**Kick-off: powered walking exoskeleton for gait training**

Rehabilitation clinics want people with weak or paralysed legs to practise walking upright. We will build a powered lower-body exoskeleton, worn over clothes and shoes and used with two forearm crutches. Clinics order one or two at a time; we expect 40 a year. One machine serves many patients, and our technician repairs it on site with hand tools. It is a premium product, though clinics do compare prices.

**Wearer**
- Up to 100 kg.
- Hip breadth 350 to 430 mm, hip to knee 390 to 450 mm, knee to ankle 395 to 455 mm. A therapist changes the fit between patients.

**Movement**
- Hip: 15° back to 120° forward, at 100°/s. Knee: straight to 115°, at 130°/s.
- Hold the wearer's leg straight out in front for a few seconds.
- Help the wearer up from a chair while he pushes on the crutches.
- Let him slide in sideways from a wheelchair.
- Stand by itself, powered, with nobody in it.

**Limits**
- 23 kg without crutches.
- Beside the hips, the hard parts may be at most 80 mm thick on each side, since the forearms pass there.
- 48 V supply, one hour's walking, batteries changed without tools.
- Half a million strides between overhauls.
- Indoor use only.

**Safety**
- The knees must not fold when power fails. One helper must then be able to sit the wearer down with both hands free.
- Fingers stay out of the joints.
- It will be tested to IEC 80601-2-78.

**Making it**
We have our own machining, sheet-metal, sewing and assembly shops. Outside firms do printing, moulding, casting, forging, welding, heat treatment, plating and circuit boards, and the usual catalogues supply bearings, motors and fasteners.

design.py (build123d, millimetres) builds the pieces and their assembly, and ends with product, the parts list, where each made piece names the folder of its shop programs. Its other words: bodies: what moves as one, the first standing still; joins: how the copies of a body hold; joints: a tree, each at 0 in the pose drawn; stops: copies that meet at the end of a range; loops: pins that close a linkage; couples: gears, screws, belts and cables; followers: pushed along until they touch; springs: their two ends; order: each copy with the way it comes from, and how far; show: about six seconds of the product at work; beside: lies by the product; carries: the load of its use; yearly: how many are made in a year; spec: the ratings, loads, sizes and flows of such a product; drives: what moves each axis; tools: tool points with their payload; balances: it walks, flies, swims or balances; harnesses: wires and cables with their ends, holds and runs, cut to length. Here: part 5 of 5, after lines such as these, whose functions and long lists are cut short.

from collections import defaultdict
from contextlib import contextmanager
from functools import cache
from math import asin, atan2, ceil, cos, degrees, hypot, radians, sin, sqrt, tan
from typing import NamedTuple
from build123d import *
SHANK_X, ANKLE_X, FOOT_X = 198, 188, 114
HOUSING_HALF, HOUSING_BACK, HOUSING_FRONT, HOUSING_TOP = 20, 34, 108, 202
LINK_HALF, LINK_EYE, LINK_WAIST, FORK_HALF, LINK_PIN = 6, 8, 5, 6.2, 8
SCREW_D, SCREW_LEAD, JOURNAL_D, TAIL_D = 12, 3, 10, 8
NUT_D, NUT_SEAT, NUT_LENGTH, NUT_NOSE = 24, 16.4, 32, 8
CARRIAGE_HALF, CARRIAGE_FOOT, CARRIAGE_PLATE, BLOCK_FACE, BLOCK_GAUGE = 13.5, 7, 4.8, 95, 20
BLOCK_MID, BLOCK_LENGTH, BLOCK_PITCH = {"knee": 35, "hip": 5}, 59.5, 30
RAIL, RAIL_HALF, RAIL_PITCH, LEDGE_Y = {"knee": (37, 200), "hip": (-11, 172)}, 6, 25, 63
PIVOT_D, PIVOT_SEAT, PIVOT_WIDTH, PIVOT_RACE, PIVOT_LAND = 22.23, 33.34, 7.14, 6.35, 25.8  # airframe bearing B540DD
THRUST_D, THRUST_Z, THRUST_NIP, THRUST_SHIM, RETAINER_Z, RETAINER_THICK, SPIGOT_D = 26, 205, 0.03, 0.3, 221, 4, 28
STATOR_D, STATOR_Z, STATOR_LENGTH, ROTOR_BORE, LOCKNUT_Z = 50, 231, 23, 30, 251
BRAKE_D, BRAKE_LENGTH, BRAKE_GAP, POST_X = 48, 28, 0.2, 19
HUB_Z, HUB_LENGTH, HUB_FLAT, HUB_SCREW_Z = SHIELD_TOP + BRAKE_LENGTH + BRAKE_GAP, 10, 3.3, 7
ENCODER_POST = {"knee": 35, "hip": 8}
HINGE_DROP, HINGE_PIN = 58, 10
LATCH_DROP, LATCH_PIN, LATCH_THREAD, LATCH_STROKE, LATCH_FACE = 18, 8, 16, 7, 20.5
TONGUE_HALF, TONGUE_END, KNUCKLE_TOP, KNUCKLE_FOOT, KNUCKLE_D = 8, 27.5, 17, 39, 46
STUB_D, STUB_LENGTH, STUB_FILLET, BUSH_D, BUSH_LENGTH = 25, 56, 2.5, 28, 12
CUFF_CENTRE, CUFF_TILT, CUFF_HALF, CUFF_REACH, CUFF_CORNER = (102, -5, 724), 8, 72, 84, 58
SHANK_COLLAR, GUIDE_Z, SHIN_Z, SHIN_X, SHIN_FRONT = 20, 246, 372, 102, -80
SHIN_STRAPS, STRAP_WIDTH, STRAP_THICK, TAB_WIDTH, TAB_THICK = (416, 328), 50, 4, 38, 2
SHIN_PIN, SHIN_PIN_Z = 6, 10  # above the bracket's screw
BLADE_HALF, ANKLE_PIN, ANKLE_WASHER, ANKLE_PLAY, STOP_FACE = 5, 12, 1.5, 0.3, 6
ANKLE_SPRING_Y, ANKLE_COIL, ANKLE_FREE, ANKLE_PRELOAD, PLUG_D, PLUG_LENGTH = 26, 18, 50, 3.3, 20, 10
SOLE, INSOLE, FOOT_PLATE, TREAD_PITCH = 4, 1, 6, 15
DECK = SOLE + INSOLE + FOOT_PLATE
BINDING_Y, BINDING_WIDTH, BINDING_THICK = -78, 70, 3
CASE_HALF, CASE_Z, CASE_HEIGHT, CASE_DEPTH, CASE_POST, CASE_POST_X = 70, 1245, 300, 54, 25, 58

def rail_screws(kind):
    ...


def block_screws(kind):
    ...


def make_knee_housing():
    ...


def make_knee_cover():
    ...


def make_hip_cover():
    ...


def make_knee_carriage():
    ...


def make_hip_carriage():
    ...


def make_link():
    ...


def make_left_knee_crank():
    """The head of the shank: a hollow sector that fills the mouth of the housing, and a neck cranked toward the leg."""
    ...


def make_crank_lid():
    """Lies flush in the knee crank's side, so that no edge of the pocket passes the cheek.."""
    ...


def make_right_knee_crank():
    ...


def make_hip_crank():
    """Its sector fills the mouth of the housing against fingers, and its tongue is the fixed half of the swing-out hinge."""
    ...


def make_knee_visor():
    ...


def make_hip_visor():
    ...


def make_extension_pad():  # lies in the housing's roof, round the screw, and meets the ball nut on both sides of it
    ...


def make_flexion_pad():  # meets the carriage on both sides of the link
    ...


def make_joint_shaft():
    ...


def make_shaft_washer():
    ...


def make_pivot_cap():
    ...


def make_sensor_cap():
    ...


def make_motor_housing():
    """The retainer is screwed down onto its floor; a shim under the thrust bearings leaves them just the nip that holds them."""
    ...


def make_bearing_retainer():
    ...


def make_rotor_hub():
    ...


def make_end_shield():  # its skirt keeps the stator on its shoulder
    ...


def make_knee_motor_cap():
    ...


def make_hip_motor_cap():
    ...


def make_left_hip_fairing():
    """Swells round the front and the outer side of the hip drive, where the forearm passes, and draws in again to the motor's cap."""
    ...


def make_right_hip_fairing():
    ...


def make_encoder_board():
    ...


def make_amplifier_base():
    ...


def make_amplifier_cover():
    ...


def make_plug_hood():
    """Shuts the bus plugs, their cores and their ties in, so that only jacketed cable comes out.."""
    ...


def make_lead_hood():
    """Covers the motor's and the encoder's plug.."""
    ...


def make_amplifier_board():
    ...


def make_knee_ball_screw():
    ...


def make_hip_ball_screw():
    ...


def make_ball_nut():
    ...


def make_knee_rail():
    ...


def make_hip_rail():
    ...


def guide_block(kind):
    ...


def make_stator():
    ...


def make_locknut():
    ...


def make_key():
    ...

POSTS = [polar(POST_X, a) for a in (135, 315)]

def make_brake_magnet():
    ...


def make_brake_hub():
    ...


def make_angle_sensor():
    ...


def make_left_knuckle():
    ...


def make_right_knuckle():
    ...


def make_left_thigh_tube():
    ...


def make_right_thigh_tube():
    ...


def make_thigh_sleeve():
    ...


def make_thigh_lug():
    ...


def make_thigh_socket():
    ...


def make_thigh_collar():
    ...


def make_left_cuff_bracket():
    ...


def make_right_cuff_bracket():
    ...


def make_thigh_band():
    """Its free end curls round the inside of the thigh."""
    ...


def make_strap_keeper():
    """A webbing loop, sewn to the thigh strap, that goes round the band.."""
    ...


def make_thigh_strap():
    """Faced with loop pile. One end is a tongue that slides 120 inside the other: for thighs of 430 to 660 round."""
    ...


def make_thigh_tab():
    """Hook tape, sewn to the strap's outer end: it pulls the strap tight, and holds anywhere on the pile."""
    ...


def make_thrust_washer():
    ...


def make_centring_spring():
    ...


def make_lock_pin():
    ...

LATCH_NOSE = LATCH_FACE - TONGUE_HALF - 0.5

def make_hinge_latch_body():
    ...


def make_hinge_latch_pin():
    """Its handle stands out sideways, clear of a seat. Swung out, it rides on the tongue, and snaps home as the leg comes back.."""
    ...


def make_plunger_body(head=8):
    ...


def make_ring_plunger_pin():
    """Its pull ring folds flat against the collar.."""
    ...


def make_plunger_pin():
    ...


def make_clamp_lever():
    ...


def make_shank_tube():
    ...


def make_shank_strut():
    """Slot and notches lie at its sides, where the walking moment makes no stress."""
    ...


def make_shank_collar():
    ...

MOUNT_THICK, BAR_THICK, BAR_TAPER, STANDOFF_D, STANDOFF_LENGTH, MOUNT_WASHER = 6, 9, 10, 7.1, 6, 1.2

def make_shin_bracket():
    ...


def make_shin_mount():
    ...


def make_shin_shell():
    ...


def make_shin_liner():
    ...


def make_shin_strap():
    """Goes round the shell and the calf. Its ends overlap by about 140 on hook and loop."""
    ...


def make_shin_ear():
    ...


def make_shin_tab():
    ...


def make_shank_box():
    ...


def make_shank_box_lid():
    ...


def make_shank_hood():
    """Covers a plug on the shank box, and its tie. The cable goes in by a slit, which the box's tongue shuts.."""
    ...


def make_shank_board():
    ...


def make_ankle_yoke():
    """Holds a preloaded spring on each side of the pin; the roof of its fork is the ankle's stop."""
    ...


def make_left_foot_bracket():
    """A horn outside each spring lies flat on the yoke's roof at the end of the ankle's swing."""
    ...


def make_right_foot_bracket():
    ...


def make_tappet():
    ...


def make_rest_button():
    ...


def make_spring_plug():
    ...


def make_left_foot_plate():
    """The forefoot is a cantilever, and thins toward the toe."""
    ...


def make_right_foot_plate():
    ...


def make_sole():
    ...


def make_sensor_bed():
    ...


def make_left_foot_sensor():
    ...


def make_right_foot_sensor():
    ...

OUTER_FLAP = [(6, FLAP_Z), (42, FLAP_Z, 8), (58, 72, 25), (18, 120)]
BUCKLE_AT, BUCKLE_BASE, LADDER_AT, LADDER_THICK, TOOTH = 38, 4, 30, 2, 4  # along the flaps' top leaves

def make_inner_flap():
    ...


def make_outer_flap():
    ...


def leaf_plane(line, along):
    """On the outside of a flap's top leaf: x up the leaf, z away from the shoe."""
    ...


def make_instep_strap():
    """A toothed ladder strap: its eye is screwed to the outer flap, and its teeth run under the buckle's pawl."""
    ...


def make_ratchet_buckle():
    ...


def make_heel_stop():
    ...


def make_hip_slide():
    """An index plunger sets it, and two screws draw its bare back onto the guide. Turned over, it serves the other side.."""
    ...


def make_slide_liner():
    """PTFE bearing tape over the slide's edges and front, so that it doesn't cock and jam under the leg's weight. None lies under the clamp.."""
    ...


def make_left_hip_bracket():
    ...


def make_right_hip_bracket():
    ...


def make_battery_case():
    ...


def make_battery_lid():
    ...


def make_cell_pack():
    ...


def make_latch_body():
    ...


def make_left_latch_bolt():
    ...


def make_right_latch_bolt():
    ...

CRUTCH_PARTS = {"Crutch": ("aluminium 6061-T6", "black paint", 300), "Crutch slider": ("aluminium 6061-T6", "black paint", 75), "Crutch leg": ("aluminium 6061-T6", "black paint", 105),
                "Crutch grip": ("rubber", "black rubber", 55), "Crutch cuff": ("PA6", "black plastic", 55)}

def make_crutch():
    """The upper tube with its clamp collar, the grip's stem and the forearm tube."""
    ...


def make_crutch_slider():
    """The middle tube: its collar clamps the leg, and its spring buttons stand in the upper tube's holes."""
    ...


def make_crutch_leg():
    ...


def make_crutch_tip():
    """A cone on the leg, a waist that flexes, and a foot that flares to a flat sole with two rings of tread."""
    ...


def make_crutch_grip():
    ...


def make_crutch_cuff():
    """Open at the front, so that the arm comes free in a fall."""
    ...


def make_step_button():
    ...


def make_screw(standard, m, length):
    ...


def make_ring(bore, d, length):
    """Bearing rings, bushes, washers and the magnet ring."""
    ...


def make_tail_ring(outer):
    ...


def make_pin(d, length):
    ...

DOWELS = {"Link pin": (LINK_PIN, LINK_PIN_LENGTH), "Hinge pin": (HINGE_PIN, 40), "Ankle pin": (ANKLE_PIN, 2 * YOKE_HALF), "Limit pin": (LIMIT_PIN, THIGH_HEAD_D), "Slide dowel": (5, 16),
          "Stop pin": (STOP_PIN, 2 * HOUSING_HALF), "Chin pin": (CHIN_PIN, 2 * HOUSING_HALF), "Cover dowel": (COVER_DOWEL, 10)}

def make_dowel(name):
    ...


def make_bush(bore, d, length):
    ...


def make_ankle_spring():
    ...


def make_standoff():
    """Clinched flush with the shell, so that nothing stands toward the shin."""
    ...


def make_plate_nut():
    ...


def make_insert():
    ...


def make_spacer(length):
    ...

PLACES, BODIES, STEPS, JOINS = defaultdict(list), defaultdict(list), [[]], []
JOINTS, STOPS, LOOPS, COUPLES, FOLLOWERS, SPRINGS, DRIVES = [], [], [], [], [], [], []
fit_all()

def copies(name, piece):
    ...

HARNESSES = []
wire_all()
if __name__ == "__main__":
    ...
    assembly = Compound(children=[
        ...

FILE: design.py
        *copies("Extension pad", make_extension_pad()),  # Extension pad
        *copies("Stop pin", make_dowel("Stop pin")),  # Stop pin
        *copies("Chin pin", make_dowel("Chin pin")),  # Chin pin
        *copies("Cover dowel", make_dowel("Cover dowel")),  # Cover dowel
        *copies("Hip carriage", make_hip_carriage()),  # Hip carriage
        *copies("Hip rail", make_hip_rail()),  # Hip rail
        *copies("Hip guide block", guide_block("hip")),  # Hip guide block
        *copies("Hip cover", make_hip_cover()),  # Hip cover
        *copies("Flexion pad", make_flexion_pad()),  # Flexion pad
        *copies("Hip ball screw", make_hip_ball_screw()),  # Hip ball screw
        *copies("Hip ball nut", make_ball_nut()),  # Hip ball nut
        *copies("Link", make_link()),  # Link
        *copies("Link bush", make_bush(LINK_PIN, LINK_PIN + 2, 2 * LINK_HALF)),  # Link bush
        *copies("Link pin", make_dowel("Link pin")),  # Link pin
        *copies("Hip crank", make_hip_crank()),  # Hip crank
        *copies("Hip visor", make_hip_visor()),  # Hip visor
        *copies("Pivot bearing inner ring", make_ring(PIVOT_D, PIVOT_LAND + 0.3, PIVOT_WIDTH)),  # Pivot bearing inner ring
        *copies("Pivot bearing outer ring", make_ring(PIVOT_LAND + 0.7, PIVOT_SEAT, PIVOT_RACE)),  # Pivot bearing outer ring
        *copies("Joint shaft", make_joint_shaft()),  # Joint shaft
        *copies("Sensor magnet", make_pin(6, 2.5)),  # Sensor magnet
        *copies("Shaft washer", make_shaft_washer()),  # Shaft washer
        *copies("Pivot cap", make_pivot_cap()),  # Pivot cap
        *copies("Sensor cap", make_sensor_cap()),  # Sensor cap
        *copies("Angle sensor", make_angle_sensor()),  # Angle sensor
        *copies("Motor housing", make_motor_housing()),  # Motor housing
        *copies("Bearing shim", make_ring(19, THRUST_D - 0.1, THRUST_SHIM)),  # Bearing shim
        *copies("Screw bearing inner ring", make_ring(JOURNAL_D, 15.5, RETAINER_Z - THRUST_Z)),  # Screw bearing inner ring
        *copies("Screw bearing outer ring", make_ring(15.7, THRUST_D, RETAINER_Z - THRUST_Z)),  # Screw bearing outer ring
        *copies("Bearing retainer", make_bearing_retainer()),  # Bearing retainer
        *copies("Key", make_key()),  # Key
        *copies("Rotor hub", make_rotor_hub()),  # Rotor hub
        *copies("Motor rotor", make_ring(ROTOR_BORE, 36, 17)),  # Motor rotor
        *copies("Locknut", make_locknut()),  # Locknut
        *copies("Motor stator", make_stator()),  # Motor stator
        *copies("End shield", make_end_shield()),  # End shield
        *copies("Tail bearing inner ring", make_tail_ring(False)),  # Tail bearing inner ring
        *copies("Tail bearing outer ring", make_tail_ring(True)),  # Tail bearing outer ring
        *copies("Spacer 8", make_spacer(8)),  # Spacer 8
        *copies("Encoder board", make_encoder_board()),  # Encoder board
        *copies("Hip motor cap", make_hip_motor_cap()),  # Hip motor cap
        *copies("Left hip fairing", make_left_hip_fairing()),  # Left hip fairing
        *copies("Right hip fairing", make_right_hip_fairing()),  # Right hip fairing
        *copies("Hip slide", make_hip_slide()),  # Hip slide
        *copies("Slide liner", make_slide_liner()),  # Slide liner
        *copies("Slide dowel", make_dowel("Slide dowel")),  # Slide dowel
        *copies("Left hip bracket", make_left_hip_bracket()),  # Left hip bracket
        *copies("Amplifier base", make_amplifier_base()),  # Amplifier base
        *copies("Amplifier board", make_amplifier_board()),  # Amplifier board
        *copies("Amplifier cover", make_amplifier_cover()),  # Amplifier cover
        *copies("Plug hood", make_plug_hood()),  # Plug hood
        *copies("Lead hood", make_lead_hood()),  # Lead hood
        *copies("Washer M8", make_ring(8.4, 16, 1.6)),  # Washer M8
        *copies("Hinge bush", make_bush(HINGE_PIN, HINGE_PIN + 2, 2 * TONGUE_HALF)),  # Hinge bush
        *copies("Knee housing", make_knee_housing()),  # Knee housing
        *copies("Thigh socket", make_thigh_socket()),  # Thigh socket
        *copies("Thigh lug", make_thigh_lug()),  # Thigh lug
        *copies("Thigh sleeve", make_thigh_sleeve()),  # Thigh sleeve
        *copies("Knee carriage", make_knee_carriage()),  # Knee carriage
        *copies("Knee rail", make_knee_rail()),  # Knee rail
        *copies("Knee guide block", guide_block("knee")),  # Knee guide block
        *copies("Knee cover", make_knee_cover()),  # Knee cover
        *copies("Knee ball screw", make_knee_ball_screw()),  # Knee ball screw
        *copies("Knee ball nut", make_ball_nut()),  # Knee ball nut
        *copies("Left knee crank", make_left_knee_crank()),  # Left knee crank
        *copies("Crank lid", make_crank_lid()),  # Crank lid
        *copies("Knee visor", make_knee_visor()),  # Knee visor
        *copies("Brake magnet", make_brake_magnet()),  # Brake magnet
        *copies("Brake hub", make_brake_hub()),  # Brake hub
        *copies("Spacer 35", make_spacer(35)),  # Spacer 35
        *copies("Knee motor cap", make_knee_motor_cap()),  # Knee motor cap
        *copies("Thigh collar", make_thigh_collar()),  # Thigh collar
        *copies("Clamp lever", make_clamp_lever()),  # Clamp lever
        *copies("Left thigh tube", make_left_thigh_tube()),  # Left thigh tube
        *copies("Stub bush", make_bush(STUB_D, BUSH_D, BUSH_LENGTH)),  # Stub bush
        *copies("Centring spring", make_centring_spring()),  # Centring spring
        *copies("Thrust washer", make_thrust_washer()),  # Thrust washer
        *copies("Left knuckle", make_left_knuckle()),  # Left knuckle
        *copies("Right knuckle", make_right_knuckle()),  # Right knuckle
        *copies("Limit pin", make_dowel("Limit pin")),  # Limit pin
        *copies("Plunger body", make_plunger_body()),  # Plunger body
        *copies("Plunger pin", make_plunger_pin()),  # Plunger pin
        *copies("Ring plunger body", make_plunger_body(3)),  # Ring plunger body
        *copies("Ring plunger pin", make_ring_plunger_pin()),  # Ring plunger pin
        *copies("Left cuff bracket", make_left_cuff_bracket()),  # Left cuff bracket
        *copies("Thigh band", make_thigh_band()),  # Thigh band
        *copies("Thigh strap", make_thigh_strap()),  # Thigh strap
        *copies("Strap keeper", make_strap_keeper()),  # Strap keeper
        *copies("Thigh tab", make_thigh_tab()),  # Thigh tab
        *copies("Shank tube", make_shank_tube()),  # Shank tube
        *copies("Shin shell", make_shin_shell()),  # Shin shell
        *copies("Standoff", make_standoff()),  # Standoff
        *copies("Shin liner", make_shin_liner()),  # Shin liner
        *copies("Shin mount", make_shin_mount()),  # Shin mount

        *copies("Mount washer", make_ring(4.3, 16, MOUNT_WASHER)),  # Mount washer
        *copies("Shin bracket", make_shin_bracket()),  # Shin bracket
        *copies("Shin strap", make_shin_strap()),  # Shin strap
        *copies("Shin ear", make_shin_ear()),  # Shin ear
        *copies("Shin pin", make_ring(3, SHIN_PIN + 0.04, 36)),  # Shin pin
        *copies("Shin tab", make_shin_tab()),  # Shin tab
        *copies("Shank collar", make_shank_collar()),  # Shank collar
        *copies("Left foot plate", make_left_foot_plate()),  # Left foot plate
        *copies("Plate nut", make_plate_nut()),  # Plate nut
        *copies("Left foot bracket", make_left_foot_bracket()),  # Left foot bracket
        *copies("Ankle bush", make_bush(ANKLE_PIN, ANKLE_PIN + 2, 2 * BLADE_HALF)),  # Ankle bush
        *copies("Heel stop", make_heel_stop()),  # Heel stop
        *copies("Insert", make_insert()),  # Insert
        *copies("Inner flap", make_inner_flap()),  # Inner flap
        *copies("Outer flap", make_outer_flap()),  # Outer flap
        *copies("Instep strap", make_instep_strap()),  # Instep strap
        *copies("Ratchet buckle", make_ratchet_buckle()),  # Ratchet buckle
        *copies("Left foot sensor", make_left_foot_sensor()),  # Left foot sensor
        *copies("Right foot sensor", make_right_foot_sensor()),  # Right foot sensor
        *copies("Sensor bed", make_sensor_bed()),  # Sensor bed
        *copies("Sole", make_sole()),  # Sole
        *copies("Ankle yoke", make_ankle_yoke()),  # Ankle yoke
        *copies("Shank strut", make_shank_strut()),  # Shank strut
        *copies("Ankle pin", make_dowel("Ankle pin")),  # Ankle pin
        *copies("Ankle spring", make_ankle_spring()),  # Ankle spring
        *copies("Tappet", make_tappet()),  # Tappet
        *copies("Spring plug", make_spring_plug()),  # Spring plug
        *copies("Rest button", make_rest_button()),  # Rest button
        *copies("Ankle washer", make_ring(ANKLE_PIN + 2, 26, ANKLE_WASHER)),  # Ankle washer
        *copies("Shank box", make_shank_box()),  # Shank box
        *copies("Shank hood", make_shank_hood()),  # Shank hood
        *copies("Shank board", make_shank_board()),  # Shank board
        *copies("Shank box lid", make_shank_box_lid()),  # Shank box lid
        *copies("Hinge pin", make_dowel("Hinge pin")),  # Hinge pin
        *copies("Hinge latch body", make_hinge_latch_body()),  # Hinge latch body
        *copies("Hinge latch pin", make_hinge_latch_pin()),  # Hinge latch pin
        *copies("Lock pin", make_lock_pin()),  # Lock pin
        *copies("Battery case", make_battery_case()),  # Battery case
        *copies("Cell pack", make_cell_pack()),  # Cell pack
        *copies("Battery lid", make_battery_lid()),  # Battery lid
        *copies("Latch body", make_latch_body()),  # Latch body
        *copies("Left latch bolt", make_left_latch_bolt()),  # Left latch bolt
        *copies("Right hip bracket", make_right_hip_bracket()),  # Right hip bracket
        *copies("Right knee crank", make_right_knee_crank()),  # Right knee crank
        *copies("Right thigh tube", make_right_thigh_tube()),  # Right thigh tube
        *copies("Right cuff bracket", make_right_cuff_bracket()),  # Right cuff bracket
        *copies("Right foot plate", make_right_foot_plate()),  # Right foot plate
        *copies("Right foot bracket", make_right_foot_bracket()),  # Right foot bracket
        *copies("Right latch bolt", make_right_latch_bolt()),  # Right latch bolt
        *copies("Crutch", make_crutch()),  # Crutch
        *copies("Crutch slider", make_crutch_slider()),  # Crutch slider
        *copies("Crutch leg", make_crutch_leg()),  # Crutch leg
        *copies("Crutch tip", make_crutch_tip()),  # Crutch tip
        *copies("Crutch grip", make_crutch_grip()),  # Crutch grip
        *copies("Crutch cuff", make_crutch_cuff()),  # Crutch cuff
        *copies("Step button", make_step_button()),  # Step button
        *copies("Button screw M3x10", make_screw("ISO7380", 3, 10)),  # Button screw M3x10
        *copies("Button screw M3x6", make_screw("ISO7380", 3, 6)),  # Button screw M3x6
        *copies("Button screw M3x8", make_screw("ISO7380", 3, 8)),  # Button screw M3x8
        *copies("Button screw M4x6", make_screw("ISO7380", 4, 6)),  # Button screw M4x6
        *copies("Button screw M4x8", make_screw("ISO7380", 4, 8)),  # Button screw M4x8
        *copies("Button screw M5x10", make_screw("ISO7380", 5, 10)),  # Button screw M5x10
        *copies("Button screw M5x16", make_screw("ISO7380", 5, 16)),  # Button screw M5x16
        *copies("Button screw M5x20", make_screw("ISO7380", 5, 20)),  # Button screw M5x20
        *copies("Button screw M5x35", make_screw("ISO7380", 5, 35)),  # Button screw M5x35
        *copies("Cap screw M3x10", make_screw("ISO4762", 3, 10)),  # Cap screw M3x10
        *copies("Cap screw M3x12", make_screw("ISO4762", 3, 12)),  # Cap screw M3x12
        *copies("Cap screw M3x30", make_screw("ISO4762", 3, 30)),  # Cap screw M3x30
        *copies("Cap screw M4x12", make_screw("ISO4762", 4, 12)),  # Cap screw M4x12
        *copies("Cap screw M4x16", make_screw("ISO4762", 4, 16)),  # Cap screw M4x16
        *copies("Cap screw M4x30", make_screw("ISO4762", 4, 30)),  # Cap screw M4x30
        *copies("Cap screw M5x16", make_screw("ISO4762", 5, 16)),  # Cap screw M5x16
        *copies("Cap screw M5x30", make_screw("ISO4762", 5, 30)),  # Cap screw M5x30
        *copies("Cap screw M8x25", make_screw("ISO4762", 8, 25)),  # Cap screw M8x25
        *copies("Countersunk screw M3x10", make_screw("ISO10642", 3, 10)),  # Countersunk screw M3x10
        *copies("Countersunk screw M3x8", make_screw("ISO10642", 3, 8)),  # Countersunk screw M3x8
        *copies("Countersunk screw M4x10", make_screw("ISO10642", 4, 10)),  # Countersunk screw M4x10
        *copies("Countersunk screw M4x12", make_screw("ISO10642", 4, 12)),  # Countersunk screw M4x12
        *copies("Countersunk screw M4x14", make_screw("ISO10642", 4, 14)),  # Countersunk screw M4x14
        *copies("Countersunk screw M4x16", make_screw("ISO10642", 4, 16)),  # Countersunk screw M4x16
        *copies("Countersunk screw M5x14", make_screw("ISO10642", 5, 14)),  # Countersunk screw M5x14
        *copies("Countersunk screw M5x16", make_screw("ISO10642", 5, 16)),  # Countersunk screw M5x16
        *copies("Countersunk screw M6x16", make_screw("ISO10642", 6, 16)),  # Countersunk screw M6x16
        *copies("Countersunk screw M6x20", make_screw("ISO10642", 6, 20)),  # Countersunk screw M6x20
        *copies("Countersunk screw M6x25", make_screw("ISO10642", 6, 25)),  # Countersunk screw M6x25
        *copies("Set screw M3x4", make_screw("ISO4026", 3, 4)),  # Set screw M3x4
        *copies("Set screw M4x10", make_screw("ISO4026", 4, 10)),  # Set screw M4x10
        *copies("Tapping screw 2.9x13", make_screw("TAPPING", 2.9, 13)),  # Tapping screw 2.9x13
        *copies("Tapping screw 2.9x9.5", make_screw("TAPPING", 2.9, 9.5)),  # Tapping screw 2.9x9.5
    ])

ANODISED, HARD_ANODISED, NYLON_BLACK, CLOTH = "black anodised", "#3a3c40 anodised", "black plastic", "black fabric"
MADE = {
    ("aluminium 7075-T6", ANODISED): ["Torso frame", "Frame rib", "Knee housing", "Hip housing", "Knee cover", "Hip cover", "Link", "Left knee crank", "Right knee crank", "Hip crank", "Left knuckle", "Right knuckle",
                                      "Thigh sleeve", "Thigh band", "Left cuff bracket", "Right cuff bracket", "Shank tube", "Shank strut", "Left foot plate", "Right foot plate",
                                      "Shin bracket", "Ankle yoke", "Left foot bracket", "Right foot bracket", "Hip slide", "Left hip bracket", "Right hip bracket"],
    ("aluminium 7075-T6", HARD_ANODISED): ["Left thigh tube", "Right thigh tube"],
    ("aluminium 7075-T6", "aluminium"): ["Rotor hub", "Bearing retainer", "Joint shaft", "Shaft washer"],
    ("aluminium 6061-T6", ANODISED): ["Pelvis guide", "Handle", "Battery rail", "Motor housing", "Pivot cap", "Sensor cap", "Amplifier base", "Thigh lug", "Thigh socket", "Thigh collar", "Shank collar", "Shin mount", "Shin shell"],
    ("aluminium 6061-T6", "aluminium"): ["End shield"],
    ("aluminium 5052-H32", ANODISED): ["Case floor"],
    ("alloy steel 42CrMo4", "blackened steel"): ["Knee carriage", "Hip carriage"],  # from bar that comes quenched and tempered
    ("TPU", "black plastic"): ["Extension pad", "Flexion pad"],  # 70 Shore D
    ("acetal (POM)", "black plastic"): ["Thrust washer"],
    ("ABS", "black plastic"): ["Sacral plate"],
    ("PP", "black plastic"): ["Inner flap", "Outer flap"],
    ("PA12", NYLON_BLACK): ["Knee motor cap", "Hip motor cap", "Left hip fairing", "Right hip fairing", "Amplifier cover", "Plug hood", "Lead hood", "Socket hood", "Left dock cover", "Right dock cover",
                            "Finger guard", "Knee visor", "Hip visor", "Crank lid", "Shank box", "Shank box lid", "Shank hood", "Heel stop", "Case cover", "Battery case", "Battery lid", "Battery dock", "Handheld back", "Handheld front"],
    ("rubber", "black rubber"): ["Sole", "Sensor bed"],
    ("fabric", CLOTH): ["Back pad", "Torso wrap", "Wrap wing", "Wrap binding", "Wrap strap", "Cinch strap", "Left shoulder strap", "Right shoulder strap", "Adjuster loop", "Shoulder webbing", "Sternum strap", "Sternum tail",
                        "Thigh strap", "Strap keeper", "Thigh tab", "Shin strap", "Shin ear", "Shin tab"],
    ("foam", CLOTH): ["Back cushion", "Wing cushion", "Sacral cushion", "Wrap pad", "Shin liner"],  # faced with nylon jersey
    ("FR4", "green plastic"): ["Power board", "Controller board", "Amplifier board", "Encoder board", "Shank board", "Handheld board"],
}
SPRINGY = {f"{kind} visor": {"flexible": True} for kind in ("Knee", "Hip")}


def thread(d, pitch, start, end, male=False):
    on_z = lambda p: [0, 0, p] if isinstance(p, (int, float)) else list(p)
    return {"male": male, "d": d, "pitch": pitch, "from": on_z(start), "to": on_z(end)}


def bought(name, material, finish, grams, *threads):
    return {"bought": name, "material": material, "finish": finish, "grams": grams, **({"threads": list(threads)} if threads else {})}


def screw_set(kind):
    steel, face = ("steel C45", "steel"), BLOCK_FACE - HOUSING_FRONT
    screw, guide = f"ball screw 12 x 3 with nut, C 5 kN, C0 11 kN, ends machined for the {kind}", f"profile rail slide MLL12, C0 9.5 kN, 70 N m, rail {RAIL[kind][1] - RAIL[kind][0]} tapped from below"
    return {
        f"{kind.title()} ball screw": bought(screw, *steel, 190, thread(JOURNAL_D, 1, LOCKNUT_Z + 6, LOCKNUT_Z - 3, True)),
        f"{kind.title()} ball nut": bought(screw, *steel, 85, thread(20, 1, 0, -NUT_NOSE, True)),
        f"{kind.title()} rail": bought(guide, *steel, round(0.65 * (RAIL[kind][1] - RAIL[kind][0])), *[thread(4, 0.7, (0, 0, s.at.Z), (0, -8, s.at.Z)) for s in rail_screws(kind)]),
        f"{kind.title()} guide block": bought(guide, *steel, round(1.2 * BLOCK_LENGTH), *[thread(3, 0.5, (s.at.X, face, s.at.Z), (s.at.X, face + 3.5, s.at.Z)) for s in block_screws(kind)]),
    }


MOTOR_KIT = "frameless brushless motor 50 x 14, 48 V 200 W 5 A, 0.54 N m, 1.75 N m peak, stator with keyway"
BRAKE = "power-off holding brake 2 N m, 12 V 6 W"
THRUST_PAIR = "angular contact ball bearing pair 7000 DB, 10 x 26 x 16"
PIVOT_BEARING = "sealed full-complement airframe bearing B540DD, 22.23 x 33.34 x 7.14, radial limit load 18.8 kN"
PLUNGER, SLAM_LATCH = "spring index plunger M10x1, pin 5, stroke 5", "spring slide latch, bolt 5, stroke 7"
HINGE_LATCH = "spring index plunger M16x1.5 with side handle, pin 8, stroke 7"
BOUGHT = {
    **screw_set("knee"),
    **screw_set("hip"),
    "Motor stator": bought(MOTOR_KIT, "copper", "copper", 105),
    "Motor rotor": bought(MOTOR_KIT, "steel C45", "steel", 32),
    "Brake magnet": bought(BRAKE, "steel C45", "zinc steel", 210, *[thread(3, 0.5, (*p, BRAKE_LENGTH), (*p, BRAKE_LENGTH - 8)) for p in POSTS]),
    "Brake hub": bought(BRAKE, "steel C45", "steel", 28, thread(3, 0.5, (8, 0, HUB_SCREW_Z), (HUB_FLAT, 0, HUB_SCREW_Z))),
    "Bearing shim": bought("shim ring DIN 988 19x26, about 0.3, picked to leave a nip of 0.02 to 0.03", "spring steel", "steel", 0.6),
    "Screw bearing inner ring": bought(THRUST_PAIR, "bearing steel 100Cr6", "steel", 13),
    "Screw bearing outer ring": bought(THRUST_PAIR, "bearing steel 100Cr6", "steel", 25),
    "Pivot bearing inner ring": bought(PIVOT_BEARING, "bearing steel 100Cr6", "steel", 8),
    "Pivot bearing outer ring": bought(PIVOT_BEARING, "bearing steel 100Cr6", "steel", 15),
    **{f"Tail bearing {ring} ring": bought("shielded ball bearing 688ZZ, 8 x 16 x 5", "bearing steel 100Cr6", "steel", grams) for ring, grams in (("inner", 1.5), ("outer", 4.1))},
    "Locknut": bought("slotted bearing locknut M10x1", "steel C45", "blackened steel", 6, thread(JOURNAL_D, 1, 0, 5)),
    "Key": bought("parallel key DIN 6885 A 3x3x12", "steel C45", "steel", 1),
    "Sensor magnet": {"bought": "MAGNET 6x2.5"},  # magnetised across its diameter
    "Angle sensor": bought("absolute magnetic angle sensor 3.3 V, with lead", "brass C360", "brass", 9),
    **{name: bought(f"PTFE-lined wrapped bush {size}", "phosphor bronze", "bronze", grams) for name, size, grams in (("Link bush", "8x10x12", 3), ("Hinge bush", "10x12x16", 4), ("Ankle bush", "12x14x10", 3), ("Stub bush", "25x28x12", 11))},
    "Ankle washer": bought("PTFE-lined thrust washer 14x26x1.5", "phosphor bronze", "bronze", 4),
    "Ankle spring": bought("die spring JIS B 5012 extra heavy, 18 x 50, 255 N/mm, shot-peened, a million strokes at 8 mm", "spring steel", "brown paint", 53),
    "Tappet": bought("hardened ejector pin DIN 1530 A 10 x 16.5", "tool steel O1", "steel", 15),
    "Rest button": bought("hardened rest button, domed, head 10 x 5, shank 6", "tool steel O1", "blackened steel", 4),
    "Spring plug": bought("screw plug for die springs M20x1.5 x 10", "steel C45", "blackened steel", 18, thread(PLUG_D, 1.5, PLUG_LENGTH, 0, True)),
    "Slide liner": bought("self-adhesive PTFE bearing tape 0.5, etched on its back", "PTFE", "dark grey plastic", 20),
    **{name: bought(f"hardened dowel pin ISO 8734 {d}m6 x {length}", "bearing steel 100Cr6", "steel", round(0.0062 * d * d * length, 1)) for name, (d, length) in DOWELS.items()},
    "Centring spring": bought("torsion spring, wire 4, 1.75 coils of 35", "spring steel", "steel", 21),
    "Lock pin": bought("ball-lock pin 6 x 36", "stainless steel 304", "red plastic", 16),
    "Hinge latch body": bought(HINGE_LATCH, "steel C45", "blackened steel", 20, thread(LATCH_THREAD, 1.5, 0, -LATCH_NOSE, True)),
    "Hinge latch pin": bought(HINGE_LATCH, "steel C45", "red plastic", 14),
    "Plunger body": bought(PLUNGER, "steel C45", "blackened steel", 10, thread(10, 1, 0, -9, True)),
    "Plunger pin": bought(PLUNGER, "steel C45", "black plastic", 8),
    "Ring plunger body": bought(f"short {PLUNGER}, with pull ring", "steel C45", "blackened steel", 7, thread(10, 1, 0, -9, True)),
    "Ring plunger pin": bought(f"short {PLUNGER}, with pull ring", "steel C45", "blackened steel", 5),
    "Clamp lever": bought("adjustable clamp lever screw M5x21", "steel C45", "black plastic", 22, thread(5, 0.8, 0, -21, True)),
    "Latch body": bought(SLAM_LATCH, "PA6-GF30", "black plastic", 12),
    **{f"{side} latch bolt": bought(SLAM_LATCH, "PA6-GF30", "dark grey plastic", 5) for side in ("Left", "Right")},
    "Cell pack": bought("lithium-ion cell pack 13S2P 48 V 4.4 Ah, with protection board, thermistor and blade socket", "PVC", "blue plastic", 1170),
    "Dock contact": bought("snap-in blade connector, 2 poles, 60 V 30 A", "PBT-GF30", "black plastic", 16),
    "Stop button": bought("stop button, 16 mm, latching mushroom, normally closed, 60 V 3 A", "PC", "red plastic", 20, thread(16, 1, 0, -12, True)),
    "Panel nut": bought("panel nut M16x1", "PA6", "black plastic", 1, thread(16, 1, 0, 4)),
    "Power switch": {"bought": "SWITCH rocker"},
    "Display": bought("LCD module 128 x 64, I2C, 3.3 V", "glass", "grey plastic", 14),
    "Key switch": bought("tactile switch 6 x 6 with sealing cap 7.5, 17 high, 12 V 50 mA", "PA6", "dark grey plastic", 1),
    "Brake resistor": bought("aluminium-housed wirewound resistor 4.7 ohm 50 W, 1250 J pulse, with a 128 C thermal fuse and leads", "aluminium 6061-T6", "brass", 32),
    **{f"{side} foot sensor": bought(f"force-sensing film, toe and heel, {side.lower()}, with lead", "PET", "black plastic", 12) for side in ("Left", "Right")},
    "Tether eye": bought("swivel eye bolt M8x17, 300 kg in every direction", "alloy steel 42CrMo4", "zinc steel", 93, thread(8, 1.25, 0, -17, True)),
    "Nut M8": {"bought": "ISO4032 M8"},
    "Ratchet buckle": bought("ratchet buckle for a 25 mm strap", "PA6-GF30", "dark grey plastic", 22, thread(4, 0.7, 0, BUCKLE_BASE)),
    "Instep strap": bought("toothed ladder strap 25 mm, with an M4 eye", "TPU", "black plastic", 14, thread(4, 0.7, *(leaf_plane(OUTER_FLAP, LADDER_AT).offset(z).origin for z in (0, 7)))),
    "Sternum buckle": bought("side-release buckle 25 mm", "acetal (POM)", "black plastic", 10),
    "D-ring": bought("D-ring 50 mm", "acetal (POM)", "dark grey plastic", 4),
    "Cable clip": bought("nylon P-clip 7", "PA6", "black plastic", 1),
    "Strap washer": bought("wide washer ISO 7093 M5", "stainless steel 304", "steel", 2),
    "Strap sleeve": bought("spacer sleeve 5.3 x 8 x 5", "stainless steel 304", "steel", 1),
    "Strap adjuster": bought("ladder-lock buckle 25 mm", "acetal (POM)", "black plastic", 6),
    "Washer M8": {"bought": "ISO7089 M8"},
    "Insert": {"bought": "INSERT M3x4"},
    "Standoff": {"bought": "STANDOFF M4x6"},
    "Mount washer": bought("wide washer M4, 4.3 x 16 x 1.2", "stainless steel 304", "blackened steel", 1.8),
    "Plate nut": bought("flanged bonding nut M4, barrel 6, flange 10", "stainless steel 304", "steel", 1, thread(4, 0.7, 0, FOOT_PLATE)),
    **{f"Spacer {n}": bought(f"hex spacer M3 x {n}, male-female", "aluminium 6061-T6", "aluminium", round(0.07 * n, 1), thread(3, 0.5, 0, -6, True), thread(3, 0.5, n, n - 6)) for n in (CASE_POST, *ENCODER_POST.values())},
    **{name: bought("telescopic forearm crutch, aluminium, 130 kg", *part) for name, part in CRUTCH_PARTS.items()},
    "Crutch tip": bought("flexing rubber crutch tip for a 20 mm tube, sole 54", "rubber", "black rubber", 100),
    "Pull ring": bought("round webbing loop 30 mm", "acetal (POM)", "dark grey plastic", 1),
    "Shin pin": bought("coiled spring pin ISO 8748 6 x 36, 30 kN in double shear", "spring steel", "blackened steel", 6),
    "Step button": bought("push-button box for a crutch grip, 3.3 V, with cord", "ABS", "black plastic", 40),
}
STANDARDS = {"Cap": "ISO4762", "Button": "ISO7380", "Countersunk": "ISO10642", "Set": "ISO4026", "Tapping": "TAPPING"}
# Screws in metal, the ball nuts and the locknuts go in with thread-locking compound
SCREWS = {name: {"bought": f"{STANDARDS[name.split()[0]]} {name.split()[-1]}", "finish": "blackened steel"} for name in PLACES if name.split()[1:2] == ["screw"]}


def in_tree_order(joints, body="torso"):
    return [k for j in joints if j["on"] == body for k in (j, *in_tree_order(joints, j["moves"]))]


def pose(seconds, left, right):
    return {"move": {f"{side} {name}": angle for side, angles in (("left", left), ("right", right)) for name, angle in zip(("hip", "knee", "ankle"), angles)}, "seconds": seconds}


product = {
    "name": "Lower-body walking exoskeleton",
    "yearly": 40,
    "pieces": {
        **{name: {"folder": name.lower().replace(" ", "_"), "material": material, "finish": look, **SPRINGY.get(name, {})} for (material, look), names in MADE.items() for name in names},
        **BOUGHT,
        **SCREWS,
    },
    "bodies": dict(BODIES),
    "joins": JOINS,
    "joints": in_tree_order(JOINTS),
    "stops": STOPS,
    "loops": LOOPS,
    "couples": COUPLES,
    "followers": FOLLOWERS,
    "springs": SPRINGS,
    "drives": DRIVES,
    "harnesses": HARNESSES,
    # each leg also moves the wearer's thigh, shank and foot: 10, 4.6 and 1.5 of his 100 kg
    "tools": [{"on": on, "at": [way * x, y, z], "payload_kg": kg} for n, side, way in ((1, "Left", 1), (2, "Right", -1))
              for on, (x, y, z), kg in ((f"Thigh band-{n}", CUFF_CENTRE, 10), (f"Shin shell-{n}", (SHIN_X, 0, SHIN_STRAPS[1]), 4.6), (f"{side} foot plate-1", (FOOT_X, BINDING_Y, DECK), 1.5))],
    "balances": True,  # it walks; the wearer keeps the balance, with the crutches
    "carries": [{"on": ["Left foot plate-1", "Right foot plate-1"], "newtons": 1000}],  # a wearer of 100 kg
    "beside": [*(f"{name}-{n}" for name in (*CRUTCH_PARTS, "Crutch tip") for n in (1, 2)), "Step button-1"],  # they are in the wearer's hands
    "order": STEPS[0],
    "show": [pose(0.7, (-4, 4, 3), (30, 62, 3)), pose(0.6, (-14, 5, 9), (26, 6, -5)), pose(0.7, (30, 62, 3), (-4, 4, 3)), pose(0.6, (26, 6, -5), (-14, 5, 9)),
             pose(0.6, (2, 4, 2), (24, 52, 3)), pose(0.5, (0, 0, 0), (0, 0, 0)), pose(1.2, (80, 85, 5), (80, 85, 5)), pose(1.2, (0, 0, 0), (0, 0, 0))],
    "spec": {"grams": 23000 + 1400, "volts": 48, "run_hours": 1},
}
